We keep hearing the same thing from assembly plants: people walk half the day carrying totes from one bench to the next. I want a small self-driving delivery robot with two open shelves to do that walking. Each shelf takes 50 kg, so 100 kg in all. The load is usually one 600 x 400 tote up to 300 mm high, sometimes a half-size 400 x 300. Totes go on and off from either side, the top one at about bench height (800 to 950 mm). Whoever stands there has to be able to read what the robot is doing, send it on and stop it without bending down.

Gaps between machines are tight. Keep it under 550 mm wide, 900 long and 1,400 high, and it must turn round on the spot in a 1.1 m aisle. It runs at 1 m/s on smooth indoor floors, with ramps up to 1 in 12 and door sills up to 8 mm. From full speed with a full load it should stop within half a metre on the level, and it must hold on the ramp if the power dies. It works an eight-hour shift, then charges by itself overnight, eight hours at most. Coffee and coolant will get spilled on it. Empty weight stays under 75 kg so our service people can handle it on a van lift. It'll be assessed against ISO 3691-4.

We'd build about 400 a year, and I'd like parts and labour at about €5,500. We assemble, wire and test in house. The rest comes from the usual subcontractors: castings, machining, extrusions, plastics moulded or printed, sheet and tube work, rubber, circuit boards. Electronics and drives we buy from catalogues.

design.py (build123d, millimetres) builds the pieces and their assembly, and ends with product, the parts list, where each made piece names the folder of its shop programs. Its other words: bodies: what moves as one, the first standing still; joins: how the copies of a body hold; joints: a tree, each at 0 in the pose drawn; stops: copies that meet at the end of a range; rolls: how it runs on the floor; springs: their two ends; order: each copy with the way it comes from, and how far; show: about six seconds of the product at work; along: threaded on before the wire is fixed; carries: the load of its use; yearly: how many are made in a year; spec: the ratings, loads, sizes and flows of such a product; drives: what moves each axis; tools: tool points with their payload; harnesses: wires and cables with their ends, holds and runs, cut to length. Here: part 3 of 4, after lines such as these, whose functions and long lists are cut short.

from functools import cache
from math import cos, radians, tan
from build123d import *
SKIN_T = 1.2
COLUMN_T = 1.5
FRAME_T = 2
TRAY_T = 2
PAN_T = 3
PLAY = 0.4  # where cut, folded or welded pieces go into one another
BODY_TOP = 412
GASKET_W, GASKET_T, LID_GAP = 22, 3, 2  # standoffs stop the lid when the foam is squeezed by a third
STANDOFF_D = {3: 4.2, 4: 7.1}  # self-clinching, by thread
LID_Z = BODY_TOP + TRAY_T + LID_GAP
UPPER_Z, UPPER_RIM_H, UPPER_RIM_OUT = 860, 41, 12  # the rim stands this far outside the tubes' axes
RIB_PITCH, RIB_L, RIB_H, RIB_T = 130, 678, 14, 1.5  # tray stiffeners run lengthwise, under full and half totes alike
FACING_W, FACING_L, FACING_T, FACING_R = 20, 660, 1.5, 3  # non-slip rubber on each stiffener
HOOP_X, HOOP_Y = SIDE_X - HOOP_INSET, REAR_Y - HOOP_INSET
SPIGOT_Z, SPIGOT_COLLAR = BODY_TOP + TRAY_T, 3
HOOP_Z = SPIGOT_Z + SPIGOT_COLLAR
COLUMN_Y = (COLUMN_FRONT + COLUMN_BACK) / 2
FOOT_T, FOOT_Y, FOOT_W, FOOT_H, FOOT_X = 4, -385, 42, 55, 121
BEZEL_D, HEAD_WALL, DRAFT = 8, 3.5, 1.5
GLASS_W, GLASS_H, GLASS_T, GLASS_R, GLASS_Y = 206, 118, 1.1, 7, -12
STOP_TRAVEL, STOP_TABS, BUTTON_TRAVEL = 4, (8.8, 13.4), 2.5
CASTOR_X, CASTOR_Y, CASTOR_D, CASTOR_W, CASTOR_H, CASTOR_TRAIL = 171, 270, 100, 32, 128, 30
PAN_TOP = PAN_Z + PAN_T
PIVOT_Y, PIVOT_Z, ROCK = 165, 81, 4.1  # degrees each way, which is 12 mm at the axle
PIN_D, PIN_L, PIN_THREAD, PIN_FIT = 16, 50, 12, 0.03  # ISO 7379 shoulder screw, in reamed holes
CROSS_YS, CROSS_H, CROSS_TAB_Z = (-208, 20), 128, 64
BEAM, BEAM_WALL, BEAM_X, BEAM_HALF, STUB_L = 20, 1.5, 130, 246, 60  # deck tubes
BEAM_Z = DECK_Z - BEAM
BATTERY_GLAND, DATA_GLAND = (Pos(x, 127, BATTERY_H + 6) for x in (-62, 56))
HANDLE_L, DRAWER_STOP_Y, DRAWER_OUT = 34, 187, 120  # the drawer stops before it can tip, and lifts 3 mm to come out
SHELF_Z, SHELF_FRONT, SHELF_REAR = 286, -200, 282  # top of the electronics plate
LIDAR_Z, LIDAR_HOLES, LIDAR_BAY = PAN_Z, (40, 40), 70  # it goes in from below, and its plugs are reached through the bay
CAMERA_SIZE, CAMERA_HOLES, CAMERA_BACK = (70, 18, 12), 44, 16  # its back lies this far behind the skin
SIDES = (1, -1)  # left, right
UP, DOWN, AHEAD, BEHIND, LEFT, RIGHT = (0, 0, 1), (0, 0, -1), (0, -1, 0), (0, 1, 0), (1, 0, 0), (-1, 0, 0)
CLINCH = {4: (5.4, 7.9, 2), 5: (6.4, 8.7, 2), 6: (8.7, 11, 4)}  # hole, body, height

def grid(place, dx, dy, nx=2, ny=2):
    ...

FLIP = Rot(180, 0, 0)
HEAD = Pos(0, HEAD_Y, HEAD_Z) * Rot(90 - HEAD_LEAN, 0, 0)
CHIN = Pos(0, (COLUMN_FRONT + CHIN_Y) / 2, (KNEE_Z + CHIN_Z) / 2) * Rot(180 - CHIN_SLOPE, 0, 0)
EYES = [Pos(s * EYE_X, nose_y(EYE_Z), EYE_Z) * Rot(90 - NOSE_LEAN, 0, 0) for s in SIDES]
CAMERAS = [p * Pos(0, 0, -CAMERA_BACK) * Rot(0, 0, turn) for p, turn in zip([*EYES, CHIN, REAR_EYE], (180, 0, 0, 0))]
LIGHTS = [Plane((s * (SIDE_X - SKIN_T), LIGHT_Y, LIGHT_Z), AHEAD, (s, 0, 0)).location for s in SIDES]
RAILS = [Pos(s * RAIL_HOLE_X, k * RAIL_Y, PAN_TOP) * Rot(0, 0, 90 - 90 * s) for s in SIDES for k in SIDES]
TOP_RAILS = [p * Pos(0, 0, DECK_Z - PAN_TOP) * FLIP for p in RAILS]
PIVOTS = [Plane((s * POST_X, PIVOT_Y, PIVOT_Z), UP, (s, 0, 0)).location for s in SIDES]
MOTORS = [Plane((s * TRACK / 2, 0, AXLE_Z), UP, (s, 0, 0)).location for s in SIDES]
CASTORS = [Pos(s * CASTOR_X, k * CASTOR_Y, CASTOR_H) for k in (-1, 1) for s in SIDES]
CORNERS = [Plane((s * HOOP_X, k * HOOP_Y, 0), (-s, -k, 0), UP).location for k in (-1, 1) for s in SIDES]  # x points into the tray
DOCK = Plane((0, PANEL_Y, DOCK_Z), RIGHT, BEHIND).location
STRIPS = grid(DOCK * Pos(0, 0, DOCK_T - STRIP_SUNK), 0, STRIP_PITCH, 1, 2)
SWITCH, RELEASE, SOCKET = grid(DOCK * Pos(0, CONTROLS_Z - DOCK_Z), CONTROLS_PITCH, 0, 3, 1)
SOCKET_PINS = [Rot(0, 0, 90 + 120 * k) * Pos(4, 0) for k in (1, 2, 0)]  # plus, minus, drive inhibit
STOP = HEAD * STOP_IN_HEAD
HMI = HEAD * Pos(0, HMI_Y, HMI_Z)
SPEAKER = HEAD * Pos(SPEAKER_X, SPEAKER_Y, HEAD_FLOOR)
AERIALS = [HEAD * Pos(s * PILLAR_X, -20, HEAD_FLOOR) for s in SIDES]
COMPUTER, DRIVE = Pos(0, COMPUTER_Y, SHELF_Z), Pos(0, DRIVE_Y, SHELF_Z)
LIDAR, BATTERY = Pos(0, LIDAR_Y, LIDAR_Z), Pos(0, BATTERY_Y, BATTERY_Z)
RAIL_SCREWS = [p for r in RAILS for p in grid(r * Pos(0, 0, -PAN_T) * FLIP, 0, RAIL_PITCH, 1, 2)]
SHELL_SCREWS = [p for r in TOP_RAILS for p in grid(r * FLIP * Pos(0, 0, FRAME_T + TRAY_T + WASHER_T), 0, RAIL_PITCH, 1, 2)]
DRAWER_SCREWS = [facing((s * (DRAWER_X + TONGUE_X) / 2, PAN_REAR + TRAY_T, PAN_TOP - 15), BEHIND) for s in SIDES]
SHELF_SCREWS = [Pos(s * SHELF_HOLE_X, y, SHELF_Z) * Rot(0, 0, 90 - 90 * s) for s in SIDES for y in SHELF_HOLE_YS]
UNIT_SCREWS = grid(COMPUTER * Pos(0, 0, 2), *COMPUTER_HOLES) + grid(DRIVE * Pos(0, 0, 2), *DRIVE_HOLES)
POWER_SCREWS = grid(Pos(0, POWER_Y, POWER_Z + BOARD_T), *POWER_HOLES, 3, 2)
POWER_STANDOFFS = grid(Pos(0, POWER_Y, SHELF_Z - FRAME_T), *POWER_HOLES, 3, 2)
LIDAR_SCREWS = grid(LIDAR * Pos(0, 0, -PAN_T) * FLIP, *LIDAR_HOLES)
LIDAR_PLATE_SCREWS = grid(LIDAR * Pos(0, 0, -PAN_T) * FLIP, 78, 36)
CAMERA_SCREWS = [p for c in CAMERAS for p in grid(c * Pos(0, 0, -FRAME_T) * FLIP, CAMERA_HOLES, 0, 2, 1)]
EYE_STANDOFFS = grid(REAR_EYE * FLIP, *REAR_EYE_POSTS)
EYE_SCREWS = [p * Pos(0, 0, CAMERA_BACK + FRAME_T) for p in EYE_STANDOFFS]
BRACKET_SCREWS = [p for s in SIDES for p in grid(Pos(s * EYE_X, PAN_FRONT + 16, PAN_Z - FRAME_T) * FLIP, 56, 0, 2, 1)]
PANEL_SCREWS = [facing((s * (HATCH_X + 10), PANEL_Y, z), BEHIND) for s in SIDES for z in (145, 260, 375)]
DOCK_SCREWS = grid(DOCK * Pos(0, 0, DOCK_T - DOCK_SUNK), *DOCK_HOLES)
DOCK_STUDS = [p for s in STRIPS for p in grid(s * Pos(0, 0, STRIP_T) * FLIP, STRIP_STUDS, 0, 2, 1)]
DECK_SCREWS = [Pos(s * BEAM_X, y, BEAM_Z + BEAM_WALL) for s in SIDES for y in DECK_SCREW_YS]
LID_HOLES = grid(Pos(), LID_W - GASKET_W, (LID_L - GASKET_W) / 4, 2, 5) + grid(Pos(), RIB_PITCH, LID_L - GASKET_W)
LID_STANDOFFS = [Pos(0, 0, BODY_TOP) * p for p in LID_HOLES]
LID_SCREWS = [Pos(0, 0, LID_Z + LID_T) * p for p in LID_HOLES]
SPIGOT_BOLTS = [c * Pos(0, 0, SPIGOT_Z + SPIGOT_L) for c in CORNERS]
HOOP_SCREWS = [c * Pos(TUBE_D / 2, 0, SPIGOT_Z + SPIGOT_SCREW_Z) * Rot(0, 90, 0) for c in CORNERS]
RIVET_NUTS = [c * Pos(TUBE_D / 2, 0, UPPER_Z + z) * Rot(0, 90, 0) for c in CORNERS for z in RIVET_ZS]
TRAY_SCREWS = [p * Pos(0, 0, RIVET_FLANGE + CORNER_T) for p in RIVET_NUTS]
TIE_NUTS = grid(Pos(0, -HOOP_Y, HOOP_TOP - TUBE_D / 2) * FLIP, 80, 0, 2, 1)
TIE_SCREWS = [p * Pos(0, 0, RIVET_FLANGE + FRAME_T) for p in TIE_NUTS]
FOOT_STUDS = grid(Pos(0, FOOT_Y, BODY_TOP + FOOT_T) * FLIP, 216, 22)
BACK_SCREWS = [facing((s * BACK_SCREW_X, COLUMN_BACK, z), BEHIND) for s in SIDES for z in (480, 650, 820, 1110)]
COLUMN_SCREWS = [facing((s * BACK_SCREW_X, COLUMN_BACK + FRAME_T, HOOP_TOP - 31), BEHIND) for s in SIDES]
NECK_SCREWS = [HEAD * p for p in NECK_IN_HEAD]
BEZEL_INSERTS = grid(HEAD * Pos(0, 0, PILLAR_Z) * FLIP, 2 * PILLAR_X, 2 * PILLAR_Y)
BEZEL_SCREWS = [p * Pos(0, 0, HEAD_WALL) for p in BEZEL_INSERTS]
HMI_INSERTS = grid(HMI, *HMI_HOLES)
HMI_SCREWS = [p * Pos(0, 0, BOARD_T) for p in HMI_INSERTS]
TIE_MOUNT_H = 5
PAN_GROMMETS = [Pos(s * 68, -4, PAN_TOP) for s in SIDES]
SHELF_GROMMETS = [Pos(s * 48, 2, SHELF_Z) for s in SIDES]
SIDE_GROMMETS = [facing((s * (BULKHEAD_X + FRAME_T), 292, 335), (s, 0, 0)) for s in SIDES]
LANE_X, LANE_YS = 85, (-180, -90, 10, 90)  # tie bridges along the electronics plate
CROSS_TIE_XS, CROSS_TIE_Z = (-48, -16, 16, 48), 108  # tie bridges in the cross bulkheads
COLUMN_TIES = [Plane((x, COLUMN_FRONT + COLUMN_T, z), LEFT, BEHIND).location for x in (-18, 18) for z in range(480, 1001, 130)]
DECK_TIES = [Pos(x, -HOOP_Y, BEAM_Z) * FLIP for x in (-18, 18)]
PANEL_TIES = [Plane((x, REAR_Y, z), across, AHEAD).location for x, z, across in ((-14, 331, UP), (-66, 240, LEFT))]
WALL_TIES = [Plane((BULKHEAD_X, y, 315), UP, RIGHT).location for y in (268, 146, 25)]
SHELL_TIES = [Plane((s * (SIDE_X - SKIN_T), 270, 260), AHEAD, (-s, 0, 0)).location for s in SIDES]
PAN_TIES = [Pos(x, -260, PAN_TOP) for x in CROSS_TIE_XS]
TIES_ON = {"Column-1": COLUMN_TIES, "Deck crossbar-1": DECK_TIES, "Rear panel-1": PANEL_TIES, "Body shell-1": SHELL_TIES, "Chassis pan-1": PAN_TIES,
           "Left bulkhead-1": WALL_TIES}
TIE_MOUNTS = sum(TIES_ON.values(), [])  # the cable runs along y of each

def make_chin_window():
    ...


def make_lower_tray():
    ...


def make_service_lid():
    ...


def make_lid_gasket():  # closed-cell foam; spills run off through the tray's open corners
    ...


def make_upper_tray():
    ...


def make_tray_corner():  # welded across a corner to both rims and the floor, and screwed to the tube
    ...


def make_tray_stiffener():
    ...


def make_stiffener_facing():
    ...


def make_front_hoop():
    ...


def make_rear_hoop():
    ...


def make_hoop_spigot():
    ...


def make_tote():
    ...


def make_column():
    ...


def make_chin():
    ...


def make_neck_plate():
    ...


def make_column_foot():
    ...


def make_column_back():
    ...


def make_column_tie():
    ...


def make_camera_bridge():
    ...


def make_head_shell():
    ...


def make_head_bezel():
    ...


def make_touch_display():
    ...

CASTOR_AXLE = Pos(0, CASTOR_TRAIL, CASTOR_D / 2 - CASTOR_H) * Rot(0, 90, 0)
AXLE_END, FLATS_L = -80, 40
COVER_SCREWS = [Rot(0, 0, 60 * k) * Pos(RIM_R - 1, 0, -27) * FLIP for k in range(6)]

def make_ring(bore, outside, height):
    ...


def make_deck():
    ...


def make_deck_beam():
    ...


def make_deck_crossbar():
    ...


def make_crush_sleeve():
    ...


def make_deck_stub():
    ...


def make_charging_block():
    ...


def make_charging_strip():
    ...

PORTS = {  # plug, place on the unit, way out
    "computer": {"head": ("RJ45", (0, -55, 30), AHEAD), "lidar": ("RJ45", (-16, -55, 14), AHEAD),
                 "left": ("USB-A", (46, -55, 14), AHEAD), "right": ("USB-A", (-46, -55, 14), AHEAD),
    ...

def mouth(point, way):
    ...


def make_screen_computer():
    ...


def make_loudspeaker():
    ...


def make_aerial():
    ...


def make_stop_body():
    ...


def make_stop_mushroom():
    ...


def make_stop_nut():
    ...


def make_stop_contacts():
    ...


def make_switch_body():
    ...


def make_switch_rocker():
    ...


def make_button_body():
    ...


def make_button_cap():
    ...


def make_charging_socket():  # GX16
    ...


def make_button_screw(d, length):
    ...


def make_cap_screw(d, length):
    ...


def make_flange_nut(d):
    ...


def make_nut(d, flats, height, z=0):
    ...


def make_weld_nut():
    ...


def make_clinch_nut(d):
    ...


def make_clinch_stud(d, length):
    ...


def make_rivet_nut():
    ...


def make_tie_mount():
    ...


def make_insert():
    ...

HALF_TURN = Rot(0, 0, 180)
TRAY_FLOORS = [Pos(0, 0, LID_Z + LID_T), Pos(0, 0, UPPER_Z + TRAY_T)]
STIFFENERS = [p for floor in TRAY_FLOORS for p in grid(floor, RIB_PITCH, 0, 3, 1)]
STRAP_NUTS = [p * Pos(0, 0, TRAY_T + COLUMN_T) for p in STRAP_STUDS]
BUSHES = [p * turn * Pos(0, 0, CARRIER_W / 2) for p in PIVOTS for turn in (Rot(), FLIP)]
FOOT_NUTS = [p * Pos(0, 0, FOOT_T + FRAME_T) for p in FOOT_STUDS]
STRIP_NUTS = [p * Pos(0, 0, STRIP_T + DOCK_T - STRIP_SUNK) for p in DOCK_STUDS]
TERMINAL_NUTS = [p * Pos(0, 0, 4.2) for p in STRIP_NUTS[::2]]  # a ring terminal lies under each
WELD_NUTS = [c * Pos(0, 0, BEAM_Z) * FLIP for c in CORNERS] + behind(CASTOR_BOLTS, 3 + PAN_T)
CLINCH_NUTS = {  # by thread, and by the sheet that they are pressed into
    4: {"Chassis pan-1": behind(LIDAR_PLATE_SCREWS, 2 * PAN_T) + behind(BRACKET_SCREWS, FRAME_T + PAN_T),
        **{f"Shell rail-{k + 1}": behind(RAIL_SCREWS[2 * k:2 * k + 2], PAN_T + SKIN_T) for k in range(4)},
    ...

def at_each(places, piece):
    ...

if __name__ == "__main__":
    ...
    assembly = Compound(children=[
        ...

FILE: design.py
        DOCK * make_charging_block(),  # Charging block-1
        *at_each(DOCK_SCREWS, make_button_screw(4, 12)),  # Block screw
        *at_each(STRIPS, make_charging_strip()),  # Charging strip
        *at_each(DOCK_STUDS, make_clinch_stud(4, 20)),  # Strip stud
        *at_each(STRIP_NUTS, make_nut(4, 7, 3.2)),  # Strip nut
        *at_each(TERMINAL_NUTS, make_nut(4, 7, 3.2)),  # Terminal nut
        SWITCH * make_switch_body(),  # Main switch-1
        SWITCH * make_switch_rocker(),  # Main switch rocker-1
        RELEASE * make_button_body(),  # Brake release-1
        RELEASE * make_button_cap(),  # Brake release button-1
        RELEASE * Pos(0, 0, 2 - SKIN_T) * make_nut(19.08, 22, 3, -5),  # Brake release nut-1
        SOCKET * Pos(0, 0, -SKIN_T) * make_charging_socket(),  # Charging socket-1
        SOCKET * Pos(0, 0, -2) * make_nut(16.08, 18, 2, 2),  # Charging socket nut-1

        Location() * make_deck(),  # Deck-1
        *at_each([Pos(s * BEAM_X, 0, BEAM_Z + BEAM / 2) for s in SIDES], make_deck_beam()),  # Deck beam
        *at_each([Pos(0, -s * HOOP_Y, BEAM_Z + BEAM / 2) for s in SIDES], make_deck_crossbar()),  # Deck crossbar
        *at_each([Pos(s * BEAM_X, -HOOP_Y - (BEAM + STUB_L) / 2, BEAM_Z + BEAM / 2) for s in SIDES], make_deck_stub()),  # Deck stub
        *at_each([c * Pos(0, 0, BEAM_Z + BEAM_WALL) for c in CORNERS], make_crush_sleeve()),  # Crush sleeve
        *at_each(WELD_NUTS, make_weld_nut()),  # Weld nut
        *at_each(DECK_SCREWS, make_button_screw(6, 10)),  # Deck screw

        Pos(0, 0, BODY_TOP) * make_lower_tray(),  # Lower tray-1
        Pos(0, 0, LID_Z) * make_service_lid(),  # Service lid-1
        Pos(0, 0, LID_Z - GASKET_T) * make_lid_gasket(),  # Lid gasket-1
        *at_each(LID_STANDOFFS, make_ring(4, STANDOFF_D[4], TRAY_T + LID_GAP)),  # Lid standoff
        *at_each(LID_SCREWS, make_button_screw(4, 5)),  # Lid screw
        *at_each([c * Pos(0, 0, SPIGOT_Z) for c in CORNERS], make_hoop_spigot()),  # Hoop spigot
        *at_each(SPIGOT_BOLTS, make_cap_screw(8, 100)),  # Spigot bolt
        Pos(0, -HOOP_Y, HOOP_Z) * make_front_hoop(),  # Front hoop-1
        Pos(0, HOOP_Y, HOOP_Z) * HALF_TURN * make_rear_hoop(),  # Rear hoop-1
        *at_each(HOOP_SCREWS, make_button_screw(5, 10)),  # Hoop screw
        *at_each(RIVET_NUTS + TIE_NUTS, make_rivet_nut()),  # Rivet nut
        Pos(0, 0, UPPER_Z) * make_upper_tray(),  # Upper tray-1
        *at_each([c * Pos(0, 0, UPPER_Z) for c in CORNERS], make_tray_corner()),  # Tray corner
        *at_each(STIFFENERS, make_tray_stiffener()),  # Tray stiffener
        *at_each([p * Pos(0, 0, RIB_H) for p in STIFFENERS], make_stiffener_facing()),  # Stiffener facing
        *at_each(TRAY_SCREWS, make_button_screw(5, 16)),  # Tray screw
        *at_each([floor * Pos(0, y, RIB_H + FACING_T) for floor, y in zip(TRAY_FLOORS, (15, 0))], make_tote()),  # Tote

        Location() * make_column(),  # Column-1
        *at_each([Pos(0, FOOT_Y, BODY_TOP) * turn for turn in (HALF_TURN, Rot())], make_column_foot()),  # Column foot
        *at_each(FOOT_STUDS, make_clinch_stud(6, 16)),  # Foot stud
        *at_each(FOOT_NUTS, make_flange_nut(6)),  # Foot nut
        Location() * make_chin(),  # Chin-1
        CHIN * Pos(0, 0, -COLUMN_T) * make_chin_window(),  # Chin window-1
        CHIN * make_camera_bridge(),  # Camera bridge-1
        HEAD * make_neck_plate(),  # Neck plate-1
        Location() * make_column_back(),  # Column back-1
        *at_each(BACK_SCREWS, make_button_screw(4, 6)),  # Back screw
        Location() * make_column_tie(),  # Column tie-1
        *at_each(COLUMN_SCREWS, make_button_screw(4, 8)),  # Column screw
        *at_each(TIE_SCREWS, make_button_screw(5, 16)),  # Tie screw
        *at_each(TIE_MOUNTS, make_tie_mount()),  # Tie mount

        HEAD * make_head_shell(),  # Head shell-1
        *at_each(NECK_SCREWS, make_button_screw(4, 8)),  # Neck screw
        HEAD * make_head_bezel(),  # Head bezel-1
        *at_each(BEZEL_INSERTS + HMI_INSERTS, make_insert()),  # Insert
        *at_each(BEZEL_SCREWS, make_cap_screw(3, 8)),  # Bezel screw
        HEAD * Pos(0, GLASS_Y) * make_touch_display(),  # Touch display-1
        HMI * make_screen_computer(),  # Screen computer-1
        *at_each(HMI_SCREWS, make_button_screw(3, 6)),  # Screen computer screw
        SPEAKER * make_loudspeaker(),  # Loudspeaker-1
        *at_each(AERIALS, make_aerial()),  # Aerial
        STOP * make_stop_body(),  # Stop button-1
        STOP * make_stop_mushroom(),  # Stop button head-1
        STOP * Pos(0, 0, 2 - HEAD_WALL) * make_stop_nut(),  # Stop button nut-1
        STOP * make_stop_contacts(),  # Stop button contacts-1

        *at_each(sum(CLINCH_NUTS[4].values(), []), make_clinch_nut(4)),  # Clinch nut M4
        *at_each(sum(CLINCH_NUTS[5].values(), []), make_clinch_nut(5)),  # Clinch nut M5
        *at_each(sum(CLINCH_NUTS[6].values(), []), make_clinch_nut(6)),  # Clinch nut M6
    ])

# ---------------------------------------------------------------- wiring
#
# Rail        Source                                               Volts  Amps  Feeds
# BAT         battery, its protection board and slow 20 A fuse     38.4   18    power board J1
# DRIVE       BAT, 20 A fuse, DC relays K1 and K2 (25 A) in series 38.4   16    servo drive (J2); 7 A at rated torque
# BRAKE       DRIVE and a 1 A fuse, or KEY and the release button  38.4   0.4   both brake coils (J12, J13); pulsed to 3 W in all once open
# KEY, VIN    BAT, 3 A fuse, main switch (J3)                      38.4   1.3   step-down converter
# +12V        step-down converter                                  12     5     navigation computer (J6)
# +12V_SAFE   +12V, 1 A fuse                                       12     0.4   drive logic (J4), relay coils, 5 V regulator
# +12V_AUX    +12V, 2.5 A fuse                                     12     1.1   head and stop button (J5), lidar (J8); its loss acts as a stop
# +12V_LIGHT  +12V, 1 A fuse                                       12     0.4   lights (J9, J10)
# +5V         linear regulator                                     5      0.03  the power board's controller and stop timers
# CHARGE      dock strips or GX16 (J3), two diodes, 7.5 A fuse     43.2   5     battery
#
# Hub motors     one channel of the servo drive each: three phases, and nine wires for Hall sensors, encoder and thermistor.
# Brakes         one in each hub, closed by springs whenever the relays drop or power or controller fail. Together they hold 194 N,
#                against 143 N on a 5 degree slope with full load. The release button (J3) opens them even with the main switch off.
# Servo drive    CAN from the navigation computer; STOP_A and STOP_B on its quick-stop inputs. It ramps at 0.5 m/s2, in a quick stop at 1.5.
#                The navigation computer keeps it to 0.5 m/s down the ramps on its map.
# Stop button    two NC contacts on the column harness; each tells the drive to brake, and drops its own relay 1.3 to 1.6 s later.
#                The loaded stop from 1 m/s takes 0.7 s, or 1 s on a damp floor. The controller checks both contacts before each start.
# Battery        RS-485 to the power board (J11): state of charge, current, temperature and faults.
# Charger plug   bridges the socket's third pin to GND, which holds both relays open.
# Lidar          Ethernet to the navigation computer. Skirt cameras: USB to it. Power board: serial line to it.
# Rear camera    USB to the navigation computer; it watches the way astern and finds the dock.
# Head           Ethernet to the navigation computer; chin camera, display, loudspeaker and aerials on the screen computer.

NAMES = ("left", "right")


def point(place):
    return [round(v, 3) for v in place.position]


def way(place, local=UP):
    return [round(v, 5) for v in (place * Pos(local)).position - place.position]


def end(copy, by, place, **more):
    return {"on": copy, "by": by, "at": point(place), "out": way(place), "row": way(place, LEFT), **more}


def port(kind, name, n=1, **more):
    copy, place = {"computer": ("Navigation computer", COMPUTER), "drive": ("Servo drive", DRIVE), "screen": ("Screen computer", HMI),
                   "display": ("Touch display", HEAD * Pos(0, GLASS_Y)), "lidar": ("Lidar", LIDAR), "camera": ("Depth camera", CAMERAS[n - 1])}[kind]
    plug, at, out = PORTS[kind][name]
    return end(f"{copy}-{n}", plug, place * mouth(at, out), **more)


def header(ref, **more):
    return {"board": "Power board-1", "ref": ref, **more}


def mount(place):
    return f"Tie mount-{TIE_MOUNTS.index(place) + 1}"


def mount_tie(place, d):
    return {"tie": mount(place), "at": point(place * Pos(0, 0, TIE_MOUNT_H + d / 2)), "along": way(place, BEHIND)}


def cross_tie(n, x, d):
    return {"tie": f"Cross bulkhead-{n}", "at": [x, CROSS_YS[n - 1] - (FRAME_T + d) / 2, PAN_TOP + CROSS_TIE_Z], "along": UP}


def nose_ties(k, d):
    """The way of a sensor's cable over the pan and up the front bulkhead."""
    return {"pan": mount_tie(PAN_TIES[k], d), "wall": cross_tie(1, CROSS_TIE_XS[k], d)}


def pin_to_pin(a, b, size, amps, *cores):
    return [[net, f"{a}.{n}", f"{b}.{n}", f"{size} {colour}", amps] for n, (net, colour) in enumerate(map(str.split, cores), 1)]


def ready_made(name, after, kind, d, a, b, via, holds=None, amps=0.1):
    return {"name": name, "after": after, "ends": {"a": a, "b": b}, "holds": holds or {}, "runs": [["a", *via, "b"]],
            "cables": [{"kind": kind, "d": d, "from": "a", "to": "b", "amps": amps}]}


def up_column(x):
    return ["deck", 150, [x, COLUMN_Y, BODY_TOP], "t0", *[step for k in range(1, 5) for step in (132, f"t{k}")]]


def in_head(x, y, z):
    return point(HEAD * Pos(x, y, z))


FOOT_PLUG = [LANE_X, SHELF_FRONT - 45, SHELF_Z + 25]

HARNESSES = [
    {"name": "Battery lead", "after": "@rear panel",
     "ends": {"pack": end("Battery-1", "lead", BATTERY * BATTERY_GLAND, pitch=6), "board": header("J1")},
     "runs": [["pack", 125, [-64, 282, 350], "board"]],
     "wires": pin_to_pin("pack", "board", "AWG12 silicone", 18, "GND black", "BAT red")},
    {"name": "Battery data", "after": "Drawer screw-1",
     "ends": {"pack": end("Battery-1", "lead", BATTERY * DATA_GLAND, pitch=2), "board": header("J11")},
     "runs": [{"via": ["pack", 90, [56, 284, 332], "board"], "cover": "twisted"}],
     "wires": pin_to_pin("pack", "board", "AWG26", 0.02, "BMS_A yellow", "BMS_B green", "GND black")},
    {"name": "Drive supply", "after": "Board screw-1",
     "ends": {"board": header("J2", keyed="opposite gender to the battery's plug"), "drive": port("drive", "power")},
     "runs": [["board", 105, [-52, 146, 358], "drive"]],
     "wires": pin_to_pin("board", "drive", "AWG12 silicone", 16, "GND black", "DRIVE red")},
    {"name": "Drive enable", "after": "Board screw-1", "ends": {"board": header("J4"), "drive": port("drive", "logic")},
     "runs": [["board", 90, [34, 146, 340], "drive"]],
     "wires": pin_to_pin("board", "drive", "AWG24", 0.2, "+12V_SAFE red", "GND black", "STOP_A yellow", "STOP_B orange")},
    {"name": "CAN", "after": "Board screw-1", "ends": {"computer": port("computer", "can"), "drive": port("drive", "can")},
     "runs": [{"via": ["computer", 100, "drive"], "cover": "twisted"}],
     "wires": pin_to_pin("computer", "drive", "AWG26", 0.05, "CAN_H yellow", "CAN_L green", "GND black")},

    {"name": "Base", "after": "Plate screw-4",
     "ends": {"j5": header("J5"), "j6": header("J6"), "j7": header("J7"), "j8": header("J8"),
              "power": port("computer", "power"), "serial": port("computer", "serial"), "lidar": port("lidar", "power", after="Lidar plate screw-1"),
              "column": {"by": "Micro-Fit 2x3", "at": FOOT_PLUG, "out": BEHIND, "row": LEFT, "mates": "Column.base"}},
     "holds": {**{f"t{k}": {"tie": "Electronics plate-1", "at": [LANE_X, y, SHELF_Z + 4], "along": AHEAD} for k, y in enumerate(LANE_YS)},
               "fan": {"at": [LANE_X - 6, 150, SHELF_Z + 40], "along": AHEAD}, **nose_ties(2, 3.5)},
     "runs": [["j5", 40, "fan"], ["j6", 50, "fan"], ["j7", 60, "fan"], ["j8", 55, "fan"],
              {"via": ["fan", 80, "t3", 82, "t2", 102, "t1", 92, "t0", 65, "column"], "cover": "braid"},
              ["t2", 120, [60, -25, 320], "power"], ["t2", 145, [45, -18, 328], "serial"],
              {"via": ["t0", 135, [60, -222, 285], "wall", 125, "pan", 72, "lidar"], "cover": "sleeve"}],
     "wires": [*pin_to_pin("j5", "column", "AWG22", 0.9, "+12V_AUX red", "GND black", "+12V_AUX brown", "STOP_A yellow", "+12V_AUX violet", "STOP_B orange"),
               *pin_to_pin("j6", "power", "AWG20", 1.6, "+12V red", "GND black"),
               *pin_to_pin("j7", "serial", "AWG26", 0.01, "TX white", "RX blue", "GND black"),
               *pin_to_pin("j8", "lidar", "AWG24", 0.25, "+12V_AUX red", "GND black")]},
    ready_made("Lidar data", "Plate screw-4", "Cat6", 3.8, port("lidar", "net", after="Lidar plate screw-1"), port("computer", "lidar"),
               [48, "pan", 125, "wall", 75], nose_ties(1, 4)),
    ready_made("Rear camera", mount(WALL_TIES[0]), "USB cable", 3.2, port("camera", "usb", 4, after="@rear panel"), port("computer", "rear", exit=UP, keyed="reach"),
               [155, "t0", 124, "t1", 123, "t2", 115], {f"t{k}": mount_tie(p, 3.5) for k, p in enumerate(WALL_TIES)}, amps=0.4),

    {"name": "Rear panel", "after": mount(PANEL_TIES[0]),
     "ends": {"board": header("J3", after="@rear panel"),
              "switch": end("Main switch-1", "spade 6.3", SWITCH * FLIP * Pos(0, 0, 18) * Rot(0, 0, 90), pitch=7),
              "release": end("Brake release-1", "solder", RELEASE * FLIP * Pos(0, 0, 37), pitch=9.5),
              "socket": end("Charging socket-1", "solder", SOCKET * FLIP * Pos(0, 0, 12 + SKIN_T),
                            pins={str(n): point(SOCKET * p * Pos(0, 0, -12 - SKIN_T)) for n, p in enumerate(SOCKET_PINS, 1)}),
              **{pole: {"on": f"Strip stud-{n}", "by": "ring M4", "at": point(STRIP_NUTS[n - 1] * Pos(0, 0, 3.2)), "out": RIGHT, "row": AHEAD}
                 for pole, n in (("minus", 1), ("plus", 3))}},
     "holds": {"fan": {"at": [26, 275, 368], "along": BEHIND}, "upper": mount_tie(PANEL_TIES[0], 6.5), "lower": mount_tie(PANEL_TIES[1], 5)},
     "runs": [{"via": ["board", 125, [26, 232, 345], "fan"], "cover": "braid"},
              ["fan", 105, "upper", 125, [-60, 340, 305], "lower", 115, "plus"], ["lower", 130, "minus"],
              ["fan", 62, "switch"], ["fan", 55, "release"], ["upper", 85, [-52, 315, 345], "socket"]],
     "wires": [["DOCK", "board.1", "plus.1", "AWG18 red", 5], ["PLUG", "board.2", "socket.1", "AWG18 orange", 5],
               ["GND", "board.3", "minus.1", "AWG18 black", 5], ["GND", "board.4", "socket.2", "AWG18 black", 5],
               ["KEY", "board.5", "switch.1", "AWG20 brown", 1.3], ["VIN", "board.6", "switch.2", "AWG20 violet", 1.3],
               ["RELEASE", "board.7", "release.1", "AWG22 white", 0.4], ["KEY", "board.8", "release.2", "AWG22 grey", 0.4],
               ["PLUGGED", "board.9", "socket.3", "AWG22 blue", 0.01]]},

    {"name": "Column", "after": "Neck screw-1",
     "ends": {"base": {"by": "Micro-Fit 2x3", "at": FOOT_PLUG, "out": AHEAD, "row": LEFT, "mates": "Base.column"}, "screen": port("screen", "power"),
              "stop": end("Stop button contacts-1", "solder", STOP * FLIP * Pos(0, 0, 34),
                          pins={str(n): point(p) for n, p in enumerate(grid(STOP * Pos(0, 0, -34), *STOP_TABS), 1)})},
     "holds": {"deck": mount_tie(DECK_TIES[0], 6), **{f"t{k}": mount_tie(p, 6) for k, p in enumerate(COLUMN_TIES[:5])},
               "fan": {"at": in_head(-26, -25, -34), "along": way(HEAD, BEHIND)}},
     "runs": [{"via": ["base", 175, [35, -285, 368], *up_column(-5), 145, [-22, -398, 1080], "fan"], "cover": "braid"},
              ["fan", 45, "screen"], ["fan", 88, "stop"]],
     "wires": [*pin_to_pin("base", "screen", "AWG22", 0.9, "+12V_AUX red", "GND black"),
               ["+12V_AUX", "base.3", "stop.1", "AWG22 brown", 0.05], ["STOP_A", "base.4", "stop.2", "AWG22 yellow", 0.05],
               ["+12V_AUX", "base.5", "stop.3", "AWG22 violet", 0.05], ["STOP_B", "base.6", "stop.4", "AWG22 orange", 0.05]]},
    ready_made("Head data", "Neck screw-1", "Cat6", 3.8, port("computer", "head", keyed="label"), port("screen", "net"),
               [170, *up_column(5), 158, [8, -399, 1080]],
               {"deck": mount_tie(DECK_TIES[1], 4), **{f"t{k}": mount_tie(p, 4) for k, p in enumerate(COLUMN_TIES[5:])}}),
    ready_made("Chin camera", "Neck screw-1", "USB cable", 3.2, port("camera", "usb", 3), port("screen", "camera"),
               [170, [72, -405, 1062], [48, -388, 1060], [24, -393, 1095]], amps=0.4),
    ready_made("Display", "Neck screw-1", "FFC 30-way 0.5 pitch", 0.15, port("screen", "display"), port("display", "video"), [80], amps=0.4),
    {"name": "Loudspeaker", "after": "Screen computer screw-1",
     "ends": {"coil": end("Loudspeaker-1", "lead", SPEAKER * Pos(0, 12, 3), pitch=4), "screen": port("screen", "speaker")},
     "runs": [["coil", 45, "screen"]], "wires": pin_to_pin("coil", "screen", "AWG26", 0.5, "SPK+ red", "SPK- black")},
]
for n, (s, side) in enumerate(zip(SIDES, NAMES), 1):
    title = side.capitalize()
    HARNESSES += [
        {"name": f"{title} motor", "after": "Plate screw-4",
         "ends": {"motor": end(f"Lead seal-{n}", "mould", MOTORS[n - 1] * Pos(0, 0, AXLE_END) * FLIP),
                  "phases": port("drive", f"{side} phases", keyed="reach"), "sensors": port("drive", f"{side} encoder", keyed="reach"),
                  "brake": header(f"J{11 + n}")},
         "holds": {"wall": cross_tie(2, s * CROSS_TIE_XS[-1], 7), "fan": {"at": [s * 42, 22, SHELF_Z + 66], "along": BEHIND}},
         "runs": [{"via": ["motor", 205, point(PAN_GROMMETS[n - 1]), "wall", 125, point(SHELF_GROMMETS[n - 1]), "fan"], "cover": "sleeve"},
                  ["fan", 60, "phases"], ["fan", 65, "sensors"], {"via": ["fan", 185, "brake"], "cover": "twisted"}],
         "wires": [*pin_to_pin("motor", "phases", "AWG16 PTFE", 8, f"U{n} yellow", f"V{n} green", f"W{n} blue"),
                   *[[f"{net}{n}", f"motor.{k + 3}", f"sensors.{k}", f"AWG28 PTFE {colour}", 0.03] for k, (net, colour) in enumerate(zip(
                       ("5V_", "0V_", "HALL_U", "HALL_V", "HALL_W", "ENC_A", "ENC_B", "NTC_A", "NTC_B"),
                       ("red", "black", "yellow", "green", "blue", "white", "grey", "brown", "violet")), 1)],
                   ["BRAKE", "motor.13", "brake.1", "AWG24 PTFE orange", 0.2], ["BRAKE_LOW", "motor.14", "brake.2", "AWG24 PTFE pink", 0.2]]},
        ready_made(f"{title} camera", "Plate screw-4", "USB cable", 3.2, port("camera", "usb", n), port("computer", side, keyed="reach"),
                   [142, "pan", 125, "wall", 75], nose_ties(3 if s > 0 else 0, 3.5), amps=0.4),
        {"name": f"{title} light", "after": "Rail screw-1",
         "ends": {"board": header(f"J{8 + n}", keyed="label"), "light": {"board": f"LED board-{n}", "ref": "J1"}},
         "holds": {"shell": mount_tie(SHELL_TIES[n - 1], 3)},
         "runs": [{"via": ["board", (245, 275)[n - 1], point(SIDE_GROMMETS[n - 1]), "shell", 105, "light"], "cover": "twisted"}],
         "wires": pin_to_pin("board", "light", "AWG24", 0.2, "+12V_LIGHT>+12V red", f"LIGHT_{side.upper()}>RETURN blue")},
        ready_made(f"{title} aerial", "Screen computer screw-1", "coax", 1.13, end(f"Aerial-{n}", "solder", AERIALS[n - 1] * mouth((0, 0, 1.7), (-s, 0, 0))),
                   port("screen", f"{side} aerial", row=way(HEAD), exit=(s, 0, 0)), [90]),
    ]


# ---------------------------------------------------------------- product


def copies(name, *numbers):
    return [f"{name}-{n}" for n in numbers]


def run_of(name, count, first=1):
    return copies(name, *range(first, first + count))


def put(names, direction=UP, travel=60):
    return {"put": [names] if isinstance(names, str) else names, "from": list(direction), "travel": travel}


def fit(name, places, first=1, travel=25, local=UP):
    """Steps that bring these copies in along their own axes."""
    by_way = {}
    for n, place in enumerate(places, first):
        by_way.setdefault(tuple(way(place, local)), []).append(f"{name}-{n}")
    return [put(names, direction, travel) for direction, names in by_way.items()]


def clinch(sheet):
    """Steps that press the nuts into this sheet."""
    steps = []
    for d, sheets in CLINCH_NUTS.items():
        first = 1
        for name, places in sheets.items():
            steps += fit(f"Clinch nut M{d}", places, first, 8) if name == sheet else []
            first += len(places)
    return steps


def stick(mounts):
    return fit("Tie mount", mounts, TIE_MOUNTS.index(mounts[0]) + 1, 40)


def group(name, first, *steps):
    return {"group": name, "steps": [{"put": [first]}, *clinch(first), *steps]}


def joined(names, onto, how):
    return [[name, onto, how] for name in names]


def made(material, finish, *names):
    return {name: {"folder": name.lower().replace(" ", "_"), "material": material, "finish": finish} for name in names}


def standard(size, *names):
    return {name: {"bought": size} for name in names}


def unit(name, material, finish, grams, threads=(), **more):
    return {"bought": name, "material": material, "finish": finish, "grams": grams, **({"threads": list(threads)} if threads else {}), **more}


def thread(male, d, pitch, z0, z1, place=Pos()):
    return {"male": male, "d": d, "pitch": pitch, "from": point(place * Pos(0, 0, z0)), "to": point(place * Pos(0, 0, z1))}


WHITE, BLACK = "#eef0f5 paint", "#1d1d22 paint"
HUB_MOTOR = "6.5 inch servo hub motor, 36 V 300 W, 8 N m, 27 slots, 30 poles, Hall sensors, 1024-line encoder, thermistor, two 6003-2RS, spring-applied brake 8 N m 7 W"
CASTOR = "swivel castor, top plate 100 x 85, 100 x 32 crowned polyurethane, 30 trail, 150 kg"
STOP_BUTTON = "emergency stop button 16 mm, 30 mm head, twist release, 2 NC"
ROCKER = "snap-in rocker switch for a 23 mm hole, on-off, 60 V DC 6 A"
BUTTON = "panel push button 19 mm, momentary, flush, 5 A"
GX16 = "GX aviation connector, 16 mm panel socket, 3 pins, 125 V, 7 A"
RIBS = run_of("Tray stiffener", 3), run_of("Tray stiffener", 3, 4)
FACINGS = run_of("Stiffener facing", 3), run_of("Stiffener facing", 3, 4)
CASTOR_NAMES = ("front left", "front right", "rear left", "rear right")

PIECES = {
    **made("mild steel S235", BLACK, "Chassis pan", "Left bulkhead", "Right bulkhead", "Cross bulkhead", "Castor gusset", "Castor outrigger",
           "Pivot beam", "Pivot clevis", "Plate bracket"),
    **made("structural steel S355", BLACK, "Suspension hat"),
    **made("mild steel S235", WHITE, "Deck", "Deck beam", "Deck crossbar", "Deck stub", "Crush sleeve", "Column foot", "Camera bridge"),
    **made("steel DC01", WHITE, "Body shell", "Skirt nose", "Slot floor", "Slot wall", "Slot ceiling", "Shell rail", "Column", "Chin", "Neck plate"),
    **made("aluminium 5052-H32", WHITE, "Rear panel", "Column back", "Column tie"),
    **made("aluminium 5052-H32", BLACK, "Lower tray", "Service lid", "Upper tray", "Tray corner", "Tray stiffener"),
    **made("steel DC01", BLACK, "Battery strap"),
    **made("stainless steel 304", "stainless steel", "Front hoop", "Rear hoop"),
    **made("stainless steel 303", "stainless steel", "Guide post"),
    **made("aluminium 6061-T6", "black anodised aluminium", "Wheel carrier"),
    **made("aluminium 7075-T6", "black anodised aluminium", "Axle clamp", "Castor arm"),
    **made("aluminium 6061-T6", "aluminium", "Hoop spigot", "Lidar plate"),
    **made("aluminium 5052-H32", "aluminium", "Electronics plate", "Battery tray", "Camera bracket", "Rear camera plate"),
    **made("spring steel", "blackened steel", "Suspension spring"),
    **made("rubber NR", "black rubber", "Bump stop"),
    **made("rubber NBR", "black rubber", "Stiffener facing"),
    **made("foam", "dark grey foam", "Battery pad", "Lid gasket"),
    **made("acrylic", "#15151a plastic", "Skirt window", "Chin window"),  # black, clear to infrared
    **made("PC", "#aee8f6 plastic", "Diffuser"),
    **made("PC-ABS", "#eef0f5 plastic", "Head shell", "Head bezel"),
    **made("acetal (POM)", "black plastic", "Charging block"),
    **made("brass C260", "nickel", "Charging strip"),
    **made("FR4", "green", "Power board"),
    **made("FR4", "white", "LED board"),

    "Motor axle": unit(HUB_MOTOR, "steel", "blackened steel", 160),
    "Motor stator": unit(HUB_MOTOR, "electrical steel", "steel", 490),
    "Brake magnet": unit(HUB_MOTOR, "steel", "zinc steel", 290),
    "Brake coil": unit(HUB_MOTOR, "copper", "copper", 100),
    "Brake armature": unit(HUB_MOTOR, "steel", "zinc steel", 255),
    "Brake lining": unit(HUB_MOTOR, "phenolic", "dark grey", 16),
    "Motor winding": unit(HUB_MOTOR, "copper", "copper", 300),
    "Encoder board": unit(HUB_MOTOR, "FR4", "green", 10),
    "Lead seal": unit(HUB_MOTOR, "rubber", "black rubber", 1),
    "Bearing inner ring": unit(HUB_MOTOR, "bearing steel", "steel", 13),
    "Bearing outer ring": unit(HUB_MOTOR, "bearing steel", "steel", 26),
    "Motor rotor": unit(HUB_MOTOR, "steel", "nickel", 320),
    "Motor shell": unit(HUB_MOTOR, "aluminium", BLACK, 480, [thread(False, 4, 0.7, -3, -10, p) for p in COVER_SCREWS]),
    "Motor cover": unit(HUB_MOTOR, "aluminium", BLACK, 135),
    "Encoder ring": unit(HUB_MOTOR, "ferrite", "dark grey", 8),
    "Axle seal": unit(HUB_MOTOR, "rubber NBR", "black rubber", 3),
    "Motor screw": unit(HUB_MOTOR, "steel", "zinc steel", 1.3, [thread(True, 4, 0.7, 0, -8)]),
    "Tyre": unit(HUB_MOTOR, "rubber", "black rubber", 530),
    "Castor plate": unit(CASTOR, "steel", BLACK, 270),
    "Castor fork": unit(CASTOR, "steel", BLACK, 300),
    "Castor wheel": unit(CASTOR, "polyurethane", "#26262c plastic", 190),
    "Battery": unit("LiFePO4 battery pack 38.4 V 25 Ah, 30 A, with protection board (BMS), thermistor, slow 20 A fuse and isolated RS-485 gauge", "ABS", "#2a62b8 plastic", 8500),
    "Navigation computer": unit("fanless navigation computer with inertial unit and CAN, 12 V 15 W", "aluminium", "dark grey paint", 550),
    "Servo drive": unit("two-channel hub servo drive, 24 to 48 V, 15 A each, 30 A peak, CAN, 12 V logic", "aluminium", "black paint", 420),
    "Screen computer": unit("screen computer with Wi-Fi, 4G and audio amplifier, 12 V 6 W", "FR4", "green", 70),
    "Touch display": unit("7 inch touch display 1024 x 600 on cover glass 206 x 118, 2 W", "glass", "#1d2450 plastic", 190),
    "Lidar": unit("single-line lidar, 905 nm, 25 m, 270 degrees, Ethernet, 12 V 3 W", "aluminium", "#17171c plastic", 170,
                  [thread(False, 3, 0.5, 0, 7, p) for p in grid(Pos(), *LIDAR_HOLES)]),
    "Depth camera": unit("depth camera, 79 x 63 degrees, USB, 5 V 2 W", "aluminium", "black paint", 30,
                         [thread(False, 3, 0.5, 0, 5.5, p) for p in grid(Pos(), CAMERA_HOLES, 0, 2, 1)]),
    "Loudspeaker": unit("40 x 5.5 voice loudspeaker with leads, 8 ohm 1 W", "zinc steel", "zinc steel", 11),
    "Aerial": unit("self-adhesive aerial 46 x 12 with U.FL lead", "FR4", "black plastic", 2),
    "Stop button": unit(STOP_BUTTON, "pa6", "black plastic", 5, [thread(True, 16, 1, -9.5, -0.5)]),
    "Stop button head": unit(STOP_BUTTON, "pa6", "#b5321e plastic", 6),
    "Stop button nut": unit(STOP_BUTTON, "pa6", "grey plastic", 1.5, [thread(False, 16, 1, -6, -2)]),
    "Stop button contacts": unit(STOP_BUTTON, "pa6", "grey plastic", 5),
    "Main switch": unit(ROCKER, "pa6", "black plastic", 6),
    "Main switch rocker": unit(ROCKER, "pc", "black plastic", 2.5),
    "Brake release": unit(BUTTON, "stainless steel 304", "stainless steel", 21.6, [thread(True, 19, 1, 0, -16)]),
    "Brake release button": unit(BUTTON, "stainless steel 304", "stainless steel", 3.6),
    "Brake release nut": unit(BUTTON, "nickel brass", "nickel", 4.2, [thread(False, 19, 1, -5, -2)]),
    "Charging socket": unit(GX16, "zinc alloy, nickel plated", "nickel", 11.7, [thread(True, 16, 1, 0, 11.5)]),
    "Charging socket nut": unit(GX16, "brass, nickel plated", "nickel", 1.4, [thread(False, 16, 1, 2, 4)]),
    "Tote": unit("open tote 470 x 400 x 250", "PP", "#dfe2ea plastic", 1100, prop=True),

    "Guide bush": unit("flanged plain bush 16 x 18 x 17, flange 24, plastic", "filled pa6 with solid lubricant", "dark grey plastic", 1.6),
    "Pivot pin": unit("shoulder screw 16 x 50, M12, ISO 7379, 12.9", "alloy steel 12.9", "blackened steel", 124,
                      [thread(True, PIN_THREAD, 1.75, -PIN_L / 2 - 4, -PIN_L / 2 - 18)]),
    "Shell washer": unit("large or penny washer ISO7093 M4, 12 x 1, zinc steel", "zinc steel", "zinc steel", 0.8),
    "Grommet": unit("rubber grommet for a 25 mm hole, 25 x 19, 2 mm panel", "rubber", "black rubber", 2.7),
    "Pan grommet": unit("rubber grommet for a 20 mm hole, 20 x 15, 3 mm panel", "rubber", "black rubber", 2),
    "Side grommet": unit("rubber grommet for a 12 mm hole, 12 x 8, 2 mm panel", "rubber", "black rubber", 0.9),
    "Board spacer": unit("round spacer M3 x 10, bore 3.2, outside 6, nylon", "pa6", "white plastic", 0.23),
    "Tie mount": unit("self-adhesive cable tie mount 19 x 19", "pa6", "white plastic", 1),
    "Castor bolt": unit("hex flange bolt M8 x 16, class 8.8, zinc plated, DIN 6921", "steel, class 8.8", "zinc steel", 16, [thread(True, 8, 1.25, -2.5, -16)]),
    "Arm bolt": unit("hex flange bolt M8 x 25, class 8.8, zinc plated, DIN 6921", "steel, class 8.8", "zinc steel", 19, [thread(True, 8, 1.25, -2.5, -25)]),
    "Arm nut": unit("serrated flange nut M8, class 8, zinc plated, DIN 6923", "steel, class 8", "zinc steel", 8, [thread(False, 8, 1.25, 0, 8)]),
    **dict.fromkeys(("Hat bolt", "Post bolt"),
                    unit("hex flange bolt M6 x 16, class 8.8, black zinc, DIN 6921", "steel, class 8.8", "blackened steel", 8, [thread(True, 6, 1, 0, -16)])),
    **dict.fromkeys(("Foot nut", "Strap nut"),
                    unit("serrated flange nut M6, class 8, zinc plated, DIN 6923", "steel, class 8", "zinc steel", 3.8, [thread(False, 6, 1, 0, 6)])),
    "Weld nut": unit("hexagon weld nut M8, DIN 929", "mild steel", "steel", 6, [thread(False, 8, 1.25, 0, 6.5)]),
    "Rivet nut": unit("blind rivet nut M5, flat head, sheet 0.5-3, steel", "zinc steel", "zinc steel", 2, [thread(False, 5, 0.8, -6.5, -12)]),
    # machine screws and bolts come with a locking patch on the thread
    **standard("ISO7380 M3x6", "Board screw", "Camera screw", "Camera plate screw", "Screen computer screw"),
    **standard("ISO7380 M3x8", "Lidar screw"),
    **standard("ISO7380 M4x5", "Lid screw"),
    **standard("ISO7380 M4x6", "Panel screw", "Back screw"),
    **standard("ISO7380 M4x8", "Plate screw", "Unit screw", "Bracket screw", "Rail screw", "Neck screw", "Column screw"),
    **standard("ISO7380 M4x10", "Lidar plate screw", "Shell screw"),
    **standard("ISO7380 M4x12", "Block screw"),
    **standard("ISO7380 M5x8", "Drawer screw"),
    **standard("ISO7380 M5x10", "Hoop screw"),
    **standard("ISO7380 M5x16", "Tray screw", "Tie screw"),
    **standard("ISO7380 M6x10", "Deck screw"),
    **standard("ISO4762 M3x8", "Bezel screw"),
    **standard("ISO4762 M6x20", "Clamp screw", "Arm screw"),
    **standard("ISO7089 M12", "Pivot washer"),
    **standard("ISO7040 M12", "Pivot nut"),
    **standard("ISO4762 M8x100", "Spigot bolt"),
    **standard("TAPPING 2.2x16", "LED screw"),
    **standard("ISO4032 M4", "Strip nut", "Terminal nut"),
    **standard("STUD M4x20", "Strip stud"),
    **standard("STUD M6x12", "Strap stud"),
    **standard("STUD M6x16", "Foot stud"),
    **standard("STANDOFF M3x10", "Board standoff"),
    **standard("STANDOFF M3x16", "Camera standoff"),
    **standard("STANDOFF M4x4", "Lid standoff"),
    **standard("STANDOFF M4x5", "Drawer stop"),
    **standard("INSERT M3x5", "Insert"),
    **{f"Clinch nut M{d}": {"bought": f"CLINCH M{d}"} for d in CLINCH},
}


def motor_fixed(n):
    return ([f"{part}-{n}" for part in ("Motor axle", "Motor stator", "Motor winding", "Encoder board", "Lead seal", "Brake magnet", "Brake coil", "Brake armature")]
            + run_of("Bearing inner ring", 2, 2 * n - 1))


def motor_turning(n):
    return ([f"{part}-{n}" for part in ("Motor shell", "Motor rotor", "Motor cover", "Encoder ring", "Axle seal", "Brake lining", "Tyre")]
            + run_of("Bearing outer ring", 2, 2 * n - 1) + run_of("Motor screw", 6, 6 * n - 5))


def castor_steps(n, bolt, first):
    """The castor, and its four bolts, which come in beside the fork."""
    return [put([f"Castor {part}-{n}" for part in ("plate", "fork", "wheel")], DOWN),
            *[{"put": run_of(bolt, 2, first + 1 + s), "path": [[0, 0, -27], [12 * s, 0, 0], [0, 0, -CASTOR_H]]} for s in SIDES]]


def rocker_steps(n):
    """A rocker with its motor and castor is built on the bench. With the chassis upside down, it is pressed onto its spring by hand
    while the pin goes in. A motor is changed from below, by taking off hat and clamp."""
    side, first, outward, inward = NAMES[n - 1], 4 * n - 3, way(PIVOTS[n - 1]), way(PIVOTS[n - 1], DOWN)
    return [
        group(f"{side} arm", f"Castor arm-{n}", *castor_steps(n + 2, "Arm bolt", first), put(run_of("Arm nut", 4, first), UP, 25)),
        group(f"{side} carrier", f"Wheel carrier-{n}", *fit("Guide bush", BUSHES[2 * n - 2:2 * n], 2 * n - 1),
              put(motor_fixed(n) + motor_turning(n), DOWN, 160), put(f"Axle clamp-{n}", DOWN), put(run_of("Clamp screw", 4, first), DOWN, 40),
              {"put": [f"@{side} arm"], "path": [[0, 0, 5], [0, 80, 0]]}, put(run_of("Arm screw", 4, first), UP, 30)),
        group(f"{side} stop post", f"Guide post-{2 * n}", put(f"Bump stop-{2 * n}", UP, 20)),
        put(f"@{side} stop post", DOWN), put(f"Guide post-{2 * n - 1}", DOWN), put(copies("Post bolt", first + 1, first + 3), UP, 25),
        put(f"Suspension spring-{n}", DOWN, 120), put(f"@{side} carrier", DOWN, 160),
        put(f"Pivot pin-{n}", outward, 80), put(f"Pivot washer-{n}", inward, 25), put(f"Pivot nut-{n}", inward, 25),
        put(f"Bump stop-{2 * n - 1}", DOWN, 20), put(f"Suspension hat-{n}", DOWN, 110),
        put(copies("Post bolt", first, first + 2) + run_of("Hat bolt", 2, 2 * n - 1), DOWN, 25),
    ]


FACE = way(HEAD)
ORDER = [
    # chassis weldment
    *[group(f"bracket {n}", f"Plate bracket-{n}") for n in range(1, 7)],
    group("right bulkhead", "Right bulkhead-1", *[put(f"@bracket {n}", LEFT) for n in (4, 5, 6)]),
    group("bulkheads", "Left bulkhead-1", *[put(f"@bracket {n}", RIGHT) for n in (1, 2, 3)], put(run_of("Cross bulkhead", 2), RIGHT), put("@right bulkhead", RIGHT)),
    group("pivots", "Pivot beam-1", put(run_of("Pivot clevis", 2), DOWN)),
    {"put": ["Chassis pan-1"]}, *clinch("Chassis pan-1"), *fit("Weld nut", WELD_NUTS[4:], 5), put("@pivots", DOWN),
    put(run_of("Castor outrigger", 2)), put("@bulkheads"), put(run_of("Castor gusset", 2), UP, 120),
    put(run_of("Pan grommet", 2), UP, 15), *stick(PAN_TIES), *fit("Side grommet", SIDE_GROMMETS, travel=15),
    # running gear
    *castor_steps(1, "Castor bolt", 1), *castor_steps(2, "Castor bolt", 5), *rocker_steps(1), *rocker_steps(2),
    # electronics
    group("electronics", "Electronics plate-1", *fit("Board standoff", POWER_STANDOFFS, local=DOWN), put(run_of("Grommet", 2), UP, 15),
          put(["Navigation computer-1", "Servo drive-1", "Power board-1"]), *fit("Unit screw", UNIT_SCREWS), *fit("Board screw", POWER_SCREWS)),
    put("@electronics", UP, 140), *fit("Plate screw", SHELF_SCREWS), *stick(WALL_TIES),
    # shell
    *[group(f"rail {n}", f"Shell rail-{n}") for n in range(1, 9)],
    *[group(f"light {n}", f"Diffuser-{n}", put(run_of("Board spacer", 3, 3 * n - 2), way(p, DOWN)), put(f"LED board-{n}", way(p, DOWN)),
            put(run_of("LED screw", 3, 3 * n - 2), way(p, DOWN), 25)) for n, p in enumerate(LIGHTS, 1)],
    group("shell", "Body shell-1", *[put(f"@rail {n}", way(p, RIGHT)) for n, p in enumerate(RAILS, 1)],
          put("Slot ceiling-1", UP, 220), put("Slot wall-1", AHEAD, 300), put("Slot floor-1", AHEAD, 320), put("Skirt nose-1", AHEAD, 80),
          *[put(f"@rail {n}", way(p, RIGHT)) for n, p in enumerate(TOP_RAILS, 5)],
          put(run_of("Skirt window", 2), way(EYES[0], DOWN), 20), *[put(f"@light {n}", way(p, DOWN)) for n, p in enumerate(LIGHTS, 1)],
          *stick(SHELL_TIES)),
    put("@shell", UP, 300), *fit("Rail screw", RAIL_SCREWS),
    # sensors, from below
    group("lidar", "Lidar plate-1", put("Lidar-1"), *fit("Lidar screw", LIDAR_SCREWS)), put("@lidar", DOWN, 110), *fit("Lidar plate screw", LIDAR_PLATE_SCREWS),
    *[step for n in (1, 2) for step in (
        group(f"skirt camera {n}", f"Camera bracket-{n}", put(f"Depth camera-{n}", way(EYES[0])), *fit("Camera screw", CAMERA_SCREWS[:2], 2 * n - 1, 10)),
        put(f"@skirt camera {n}", DOWN))],
    *fit("Bracket screw", BRACKET_SCREWS),
    # battery, through the rear opening
    *[group(f"strap {n}", f"Battery strap-{n}", put(f"Battery pad-{n}", DOWN, 150)) for n in (1, 2)],
    group("battery", "Battery tray-1", put(run_of("Strap stud", 4), DOWN, 20), put("Drawer stop-1"), put(run_of("Battery pad", 3, 3)), put("Battery-1"),
          put("@strap 1", UP, 150), put("@strap 2", UP, 150), *fit("Strap nut", STRAP_NUTS)),
    {"put": ["@battery"], "path": [[0, DRAWER_OUT - 1, 0], [0, 0, PAN_T + PLAY], [0, 200, 0]]}, *fit("Drawer screw", DRAWER_SCREWS),
    # rear panel
    *[group(f"strip {n}", f"Charging strip-{n}", put(run_of("Strip stud", 2, 2 * n - 1), BEHIND, 25)) for n in (1, 2)],
    group("contacts", "Charging block-1", put("@strip 1", BEHIND), put("@strip 2", BEHIND), *fit("Strip nut", STRIP_NUTS)),
    group("rear camera", "Rear camera plate-1", put("Depth camera-4", BEHIND), *fit("Camera screw", CAMERA_SCREWS[6:], 7)),
    group("rear panel", "Rear panel-1", *fit("Camera standoff", EYE_STANDOFFS, local=DOWN), put("@contacts", BEHIND), *fit("Block screw", DOCK_SCREWS),
          put("Skirt window-3", AHEAD), put("@rear camera", AHEAD), *fit("Camera plate screw", EYE_SCREWS),
          put(["Main switch-1", "Main switch rocker-1"], BEHIND), put(["Brake release-1", "Brake release button-1"], BEHIND),
          put("Brake release nut-1", AHEAD), put("Charging socket-1", AHEAD), put("Charging socket nut-1", BEHIND), *stick(PANEL_TIES),
          *fit("Terminal nut", TERMINAL_NUTS, travel=10)),
    put("@rear panel", BEHIND), *fit("Panel screw", PANEL_SCREWS),
    # deck and column
    *[group(f"foot {n}", f"Column foot-{n}", put(run_of("Foot stud", 2, 2 * n - 1), UP, 25)) for n in (1, 2)],
    group("neck", "Neck plate-1"),
    group("column", "Column-1", put("@foot 1", RIGHT), put("@foot 2", LEFT), put("Camera bridge-1", AHEAD), put("Chin-1", AHEAD), put("@neck", FACE),
          {"put": ["Chin window-1"], "path": [way(CHIN, (0, 0, -6)), way(CHIN, (0, -110, 0))]}, put("Depth camera-3", way(CHIN, AHEAD), 110),
          *fit("Camera screw", CAMERA_SCREWS[4:6], 5), *stick(COLUMN_TIES)),
    *[group(f"crossbar {n}", f"Deck crossbar-{n}", put(run_of("Crush sleeve", 2, 2 * n - 1)), put(run_of("Weld nut", 2, 2 * n - 1), DOWN)) for n in (1, 2)],
    group("deck", "Deck-1", put("@crossbar 1", DOWN), put("@crossbar 2", DOWN), put(run_of("Deck beam", 2) + run_of("Deck stub", 2), DOWN),
          put("Grommet-3", UP, 15), *stick(DECK_TIES), put("@column"), *fit("Foot nut", FOOT_NUTS)),
    put("@deck"), *fit("Deck screw", DECK_SCREWS, travel=40),
    # head
    group("head", "Head shell-1", put(run_of("Insert", 4, 5), FACE), put(["Stop button-1", "Stop button head-1"], way(STOP)),
          put("Stop button nut-1", way(STOP, DOWN), 20), put("Stop button contacts-1", way(STOP, DOWN), 20),
          put(["Loudspeaker-1", "Aerial-1", "Aerial-2", "Screen computer-1"], FACE), *fit("Screen computer screw", HMI_SCREWS)),
    put("@head", FACE), *fit("Neck screw", NECK_SCREWS),
    group("bezel", "Head bezel-1", *fit("Insert", BEZEL_INSERTS), put("Touch display-1", FACE)),
    put("@bezel", FACE), *fit("Bezel screw", BEZEL_SCREWS, travel=45),
    # rack
    group("lower tray", "Lower tray-1", *fit("Lid standoff", LID_STANDOFFS, local=DOWN)),
    put("@lower tray", BEHIND, 720), put(run_of("Hoop spigot", 4)), *fit("Spigot bolt", SPIGOT_BOLTS, travel=100),
    *fit("Shell washer", SHELL_SCREWS), *fit("Shell screw", SHELL_SCREWS),
    group("front hoop", "Front hoop-1", *fit("Rivet nut", RIVET_NUTS[:4]), *fit("Rivet nut", TIE_NUTS, 9)),
    group("rear hoop", "Rear hoop-1", *fit("Rivet nut", RIVET_NUTS[4:], 5)),
    group("rack", "Upper tray-1", put(run_of("Tray corner", 4)), put(RIBS[1]), put(FACINGS[1]),
          put("@front hoop", UP, 500), put("@rear hoop", UP, 500), *fit("Tray screw", TRAY_SCREWS)),
    {"put": ["@rack"], "path": [[0, 0, 75], [0, 720, 0]]}, *fit("Hoop screw", HOOP_SCREWS),
    # covers, which come off with the rack in place
    {"put": ["Column back-1"], "path": [[0, 5, 0], [340, 0, 0]]}, *fit("Back screw", BACK_SCREWS),
    put("Column tie-1", DOWN), *fit("Column screw", COLUMN_SCREWS), *fit("Tie screw", TIE_SCREWS),
    group("lid", "Service lid-1", put(RIBS[0]), put(FACINGS[0]), put("Lid gasket-1", DOWN)),
    {"put": ["@lid"], "path": [[0, 0, 50], [0, 720, 0]]}, *fit("Lid screw", LID_SCREWS, travel=60),
    {"put": run_of("Tote", 2), "path": [[0, 0, 50], [-460, 0, 0]]},
]

JOINS = [
    # MIG stitch welds and tacks on the frame; the sleeves are welded round and ground flush
    *joined(["Left bulkhead-1", "Right bulkhead-1", *run_of("Cross bulkhead", 2), *run_of("Castor gusset", 2)], "Chassis pan-1", "weld"),
    *joined(["Pivot beam-1", *run_of("Castor outrigger", 2), *run_of("Weld nut", 8, 5)], "Chassis pan-1", "weld"),
    *joined(run_of("Pivot clevis", 2), "Pivot beam-1", "weld"),
    *joined([*run_of("Cross bulkhead", 2), "Castor gusset-1", *run_of("Plate bracket", 3)], "Left bulkhead-1", "weld"),
    *joined([*run_of("Cross bulkhead", 2), "Castor gusset-2", *run_of("Plate bracket", 3, 4)], "Right bulkhead-1", "weld"),
    *[[f"Castor gusset-{n}", f"Castor outrigger-{n}", "weld"] for n in (1, 2)],
    *joined(run_of("Deck beam", 2) + run_of("Deck crossbar", 2) + run_of("Deck stub", 2), "Deck-1", "weld"),
    *joined(run_of("Deck beam", 2) + run_of("Deck stub", 2) + copies("Weld nut", 1, 2) + copies("Crush sleeve", 1, 2), "Deck crossbar-1", "weld"),
    *joined(run_of("Deck beam", 2) + copies("Weld nut", 3, 4) + copies("Crush sleeve", 3, 4), "Deck crossbar-2", "weld"),
    # TIG seams, ground flush where they show
    *joined(["Skirt nose-1", "Slot floor-1", "Slot wall-1", "Slot ceiling-1"], "Body shell-1", "weld"),
    *joined(["Skirt nose-1", "Slot wall-1"], "Slot floor-1", "weld"), ["Slot wall-1", "Slot ceiling-1", "weld"],
    *joined(["Chin-1", "Camera bridge-1", "Neck plate-1", *run_of("Column foot", 2)], "Column-1", "weld"),
    *joined(run_of("Tray corner", 4), "Upper tray-1", "weld"),
    # spot welds
    *joined(run_of("Shell rail", 8), "Body shell-1", "weld"), *joined(RIBS[0], "Service lid-1", "weld"), *joined(RIBS[1], "Upper tray-1", "weld"),
    # self-clinching nuts, standoffs and studs: the sheet flows into a groove under their teeth
    *[[f"Clinch nut M{d}-{n}", sheet, "press"] for d, sheets in CLINCH_NUTS.items()
      for n, sheet in enumerate([name for name, places in sheets.items() for _ in places], 1)],
    *joined(run_of("Board standoff", 6), "Electronics plate-1", "press"), *joined(run_of("Strap stud", 4), "Battery tray-1", "press"),
    *joined(run_of("Lid standoff", len(LID_HOLES)), "Lower tray-1", "press"), *joined(run_of("Camera standoff", 4), "Rear panel-1", "press"),
    ["Drawer stop-1", "Battery tray-1", "press"],
    *[[f"{stud}-{n}", f"{sheet}-{(n + 1) // 2}", "press"] for stud, sheet in (("Foot stud", "Column foot"), ("Strip stud", "Charging strip")) for n in range(1, 5)],
    # knurled inserts, melted in with a hot tip
    *joined(run_of("Insert", 4), "Head bezel-1", "press"), *joined(run_of("Insert", 4, 5), "Head shell-1", "press"),
    # knurled rivet nuts: setting folds the neck behind the wall and draws the head down on the tube
    *joined(run_of("Rivet nut", 4) + run_of("Rivet nut", 2, 9), "Front hoop-1", "crimp"), *joined(run_of("Rivet nut", 4, 5), "Rear hoop-1", "crimp"),
    # bushes pressed in up to their flanges, rubber rings stretched over the posts, and what snaps into sheet
    *[[f"Guide bush-{n}", f"Wheel carrier-{(n + 1) // 2}", "press"] for n in range(1, 5)],
    *[[f"Bump stop-{n}", f"Guide post-{n + n % 2}", "press"] for n in range(1, 5)],
    *joined(run_of("Pan grommet", 2), "Chassis pan-1", "snap"), *joined(run_of("Grommet", 2), "Electronics plate-1", "snap"),
    ["Side grommet-1", "Left bulkhead-1", "snap"], ["Side grommet-2", "Right bulkhead-1", "snap"], ["Grommet-3", "Deck-1", "snap"],
    ["Main switch-1", "Rear panel-1", "snap"],
    # double-sided acrylic tape 0.2 thick
    *joined(run_of("Skirt window", 2), "Skirt nose-1", "glue"), ["Chin window-1", "Chin-1", "glue"], ["Skirt window-3", "Rear panel-1", "glue"],
    ["Lid gasket-1", "Service lid-1", "glue"], *[[f"Stiffener facing-{n}", f"Tray stiffener-{n}", "glue"] for n in range(1, 7)],
    *joined(run_of("Diffuser", 2), "Body shell-1", "glue"),
    *joined(["Loudspeaker-1", "Aerial-1", "Aerial-2"], "Head shell-1", "glue"), ["Touch display-1", "Head bezel-1", "glue"],
    *[[mount(place), sheet, "glue"] for sheet, places in TIES_ON.items() for place in places],
    *[[f"Battery pad-{n}", f"Battery strap-{n}", "glue"] for n in (1, 2)], *joined(run_of("Battery pad", 3, 3), "Battery tray-1", "glue"),
    # cargo
    *[[f"Tote-{n}", strip, "rests"] for n, strips in enumerate(FACINGS, 1) for strip in strips],
]

BODIES = {"chassis": ["Chassis pan-1"], "stop button": ["Stop button head-1"], "rocker": ["Main switch rocker-1"], "release button": ["Brake release button-1"]}
JOINTS, STOPS = [], []
for n, (side, motor) in enumerate(zip(NAMES, MOTORS), 1):
    BODIES[f"{side} carrier"] = [f"Wheel carrier-{n}", f"Axle clamp-{n}", f"Castor arm-{n}", f"Castor plate-{n + 2}", *run_of("Guide bush", 2, 2 * n - 1), *motor_fixed(n),
                                 *[name for part in ("Clamp screw", "Arm screw", "Arm bolt", "Arm nut") for name in run_of(part, 4, 4 * n - 3)]]
    BODIES[f"{side} wheel"] = motor_turning(n)
    JOINTS += [{"name": f"{side} suspension", "type": "hinge", "on": "chassis", "moves": f"{side} carrier",
                "at": point(PIVOTS[n - 1]), "axis": RIGHT, "range": [-ROCK, ROCK]},
               {"name": f"{side} wheel", "type": "hinge", "on": f"{side} carrier", "moves": f"{side} wheel", "at": point(motor), "axis": [1, 0, 0]}]
    STOPS += [{"joint": f"{side} suspension", "at": end, "between": [f"Wheel carrier-{n}", f"Bump stop-{k}"]} for end, k in ((-ROCK, 2 * n - 1), (ROCK, 2 * n))]
for n, (corner, castor, seat) in enumerate(zip(CASTOR_NAMES, CASTORS, ("chassis", "chassis", "left carrier", "right carrier")), 1):
    BODIES[f"{corner} fork"], BODIES[f"{corner} castor"] = [f"Castor fork-{n}"], [f"Castor wheel-{n}"]
    JOINTS += [{"name": f"{corner} swivel", "type": "hinge", "on": seat, "moves": f"{corner} fork", "at": point(castor), "axis": UP},
               {"name": f"{corner} castor", "type": "hinge", "on": f"{corner} fork", "moves": f"{corner} castor", "at": point(castor * CASTOR_AXLE), "axis": [1, 0, 0]}]
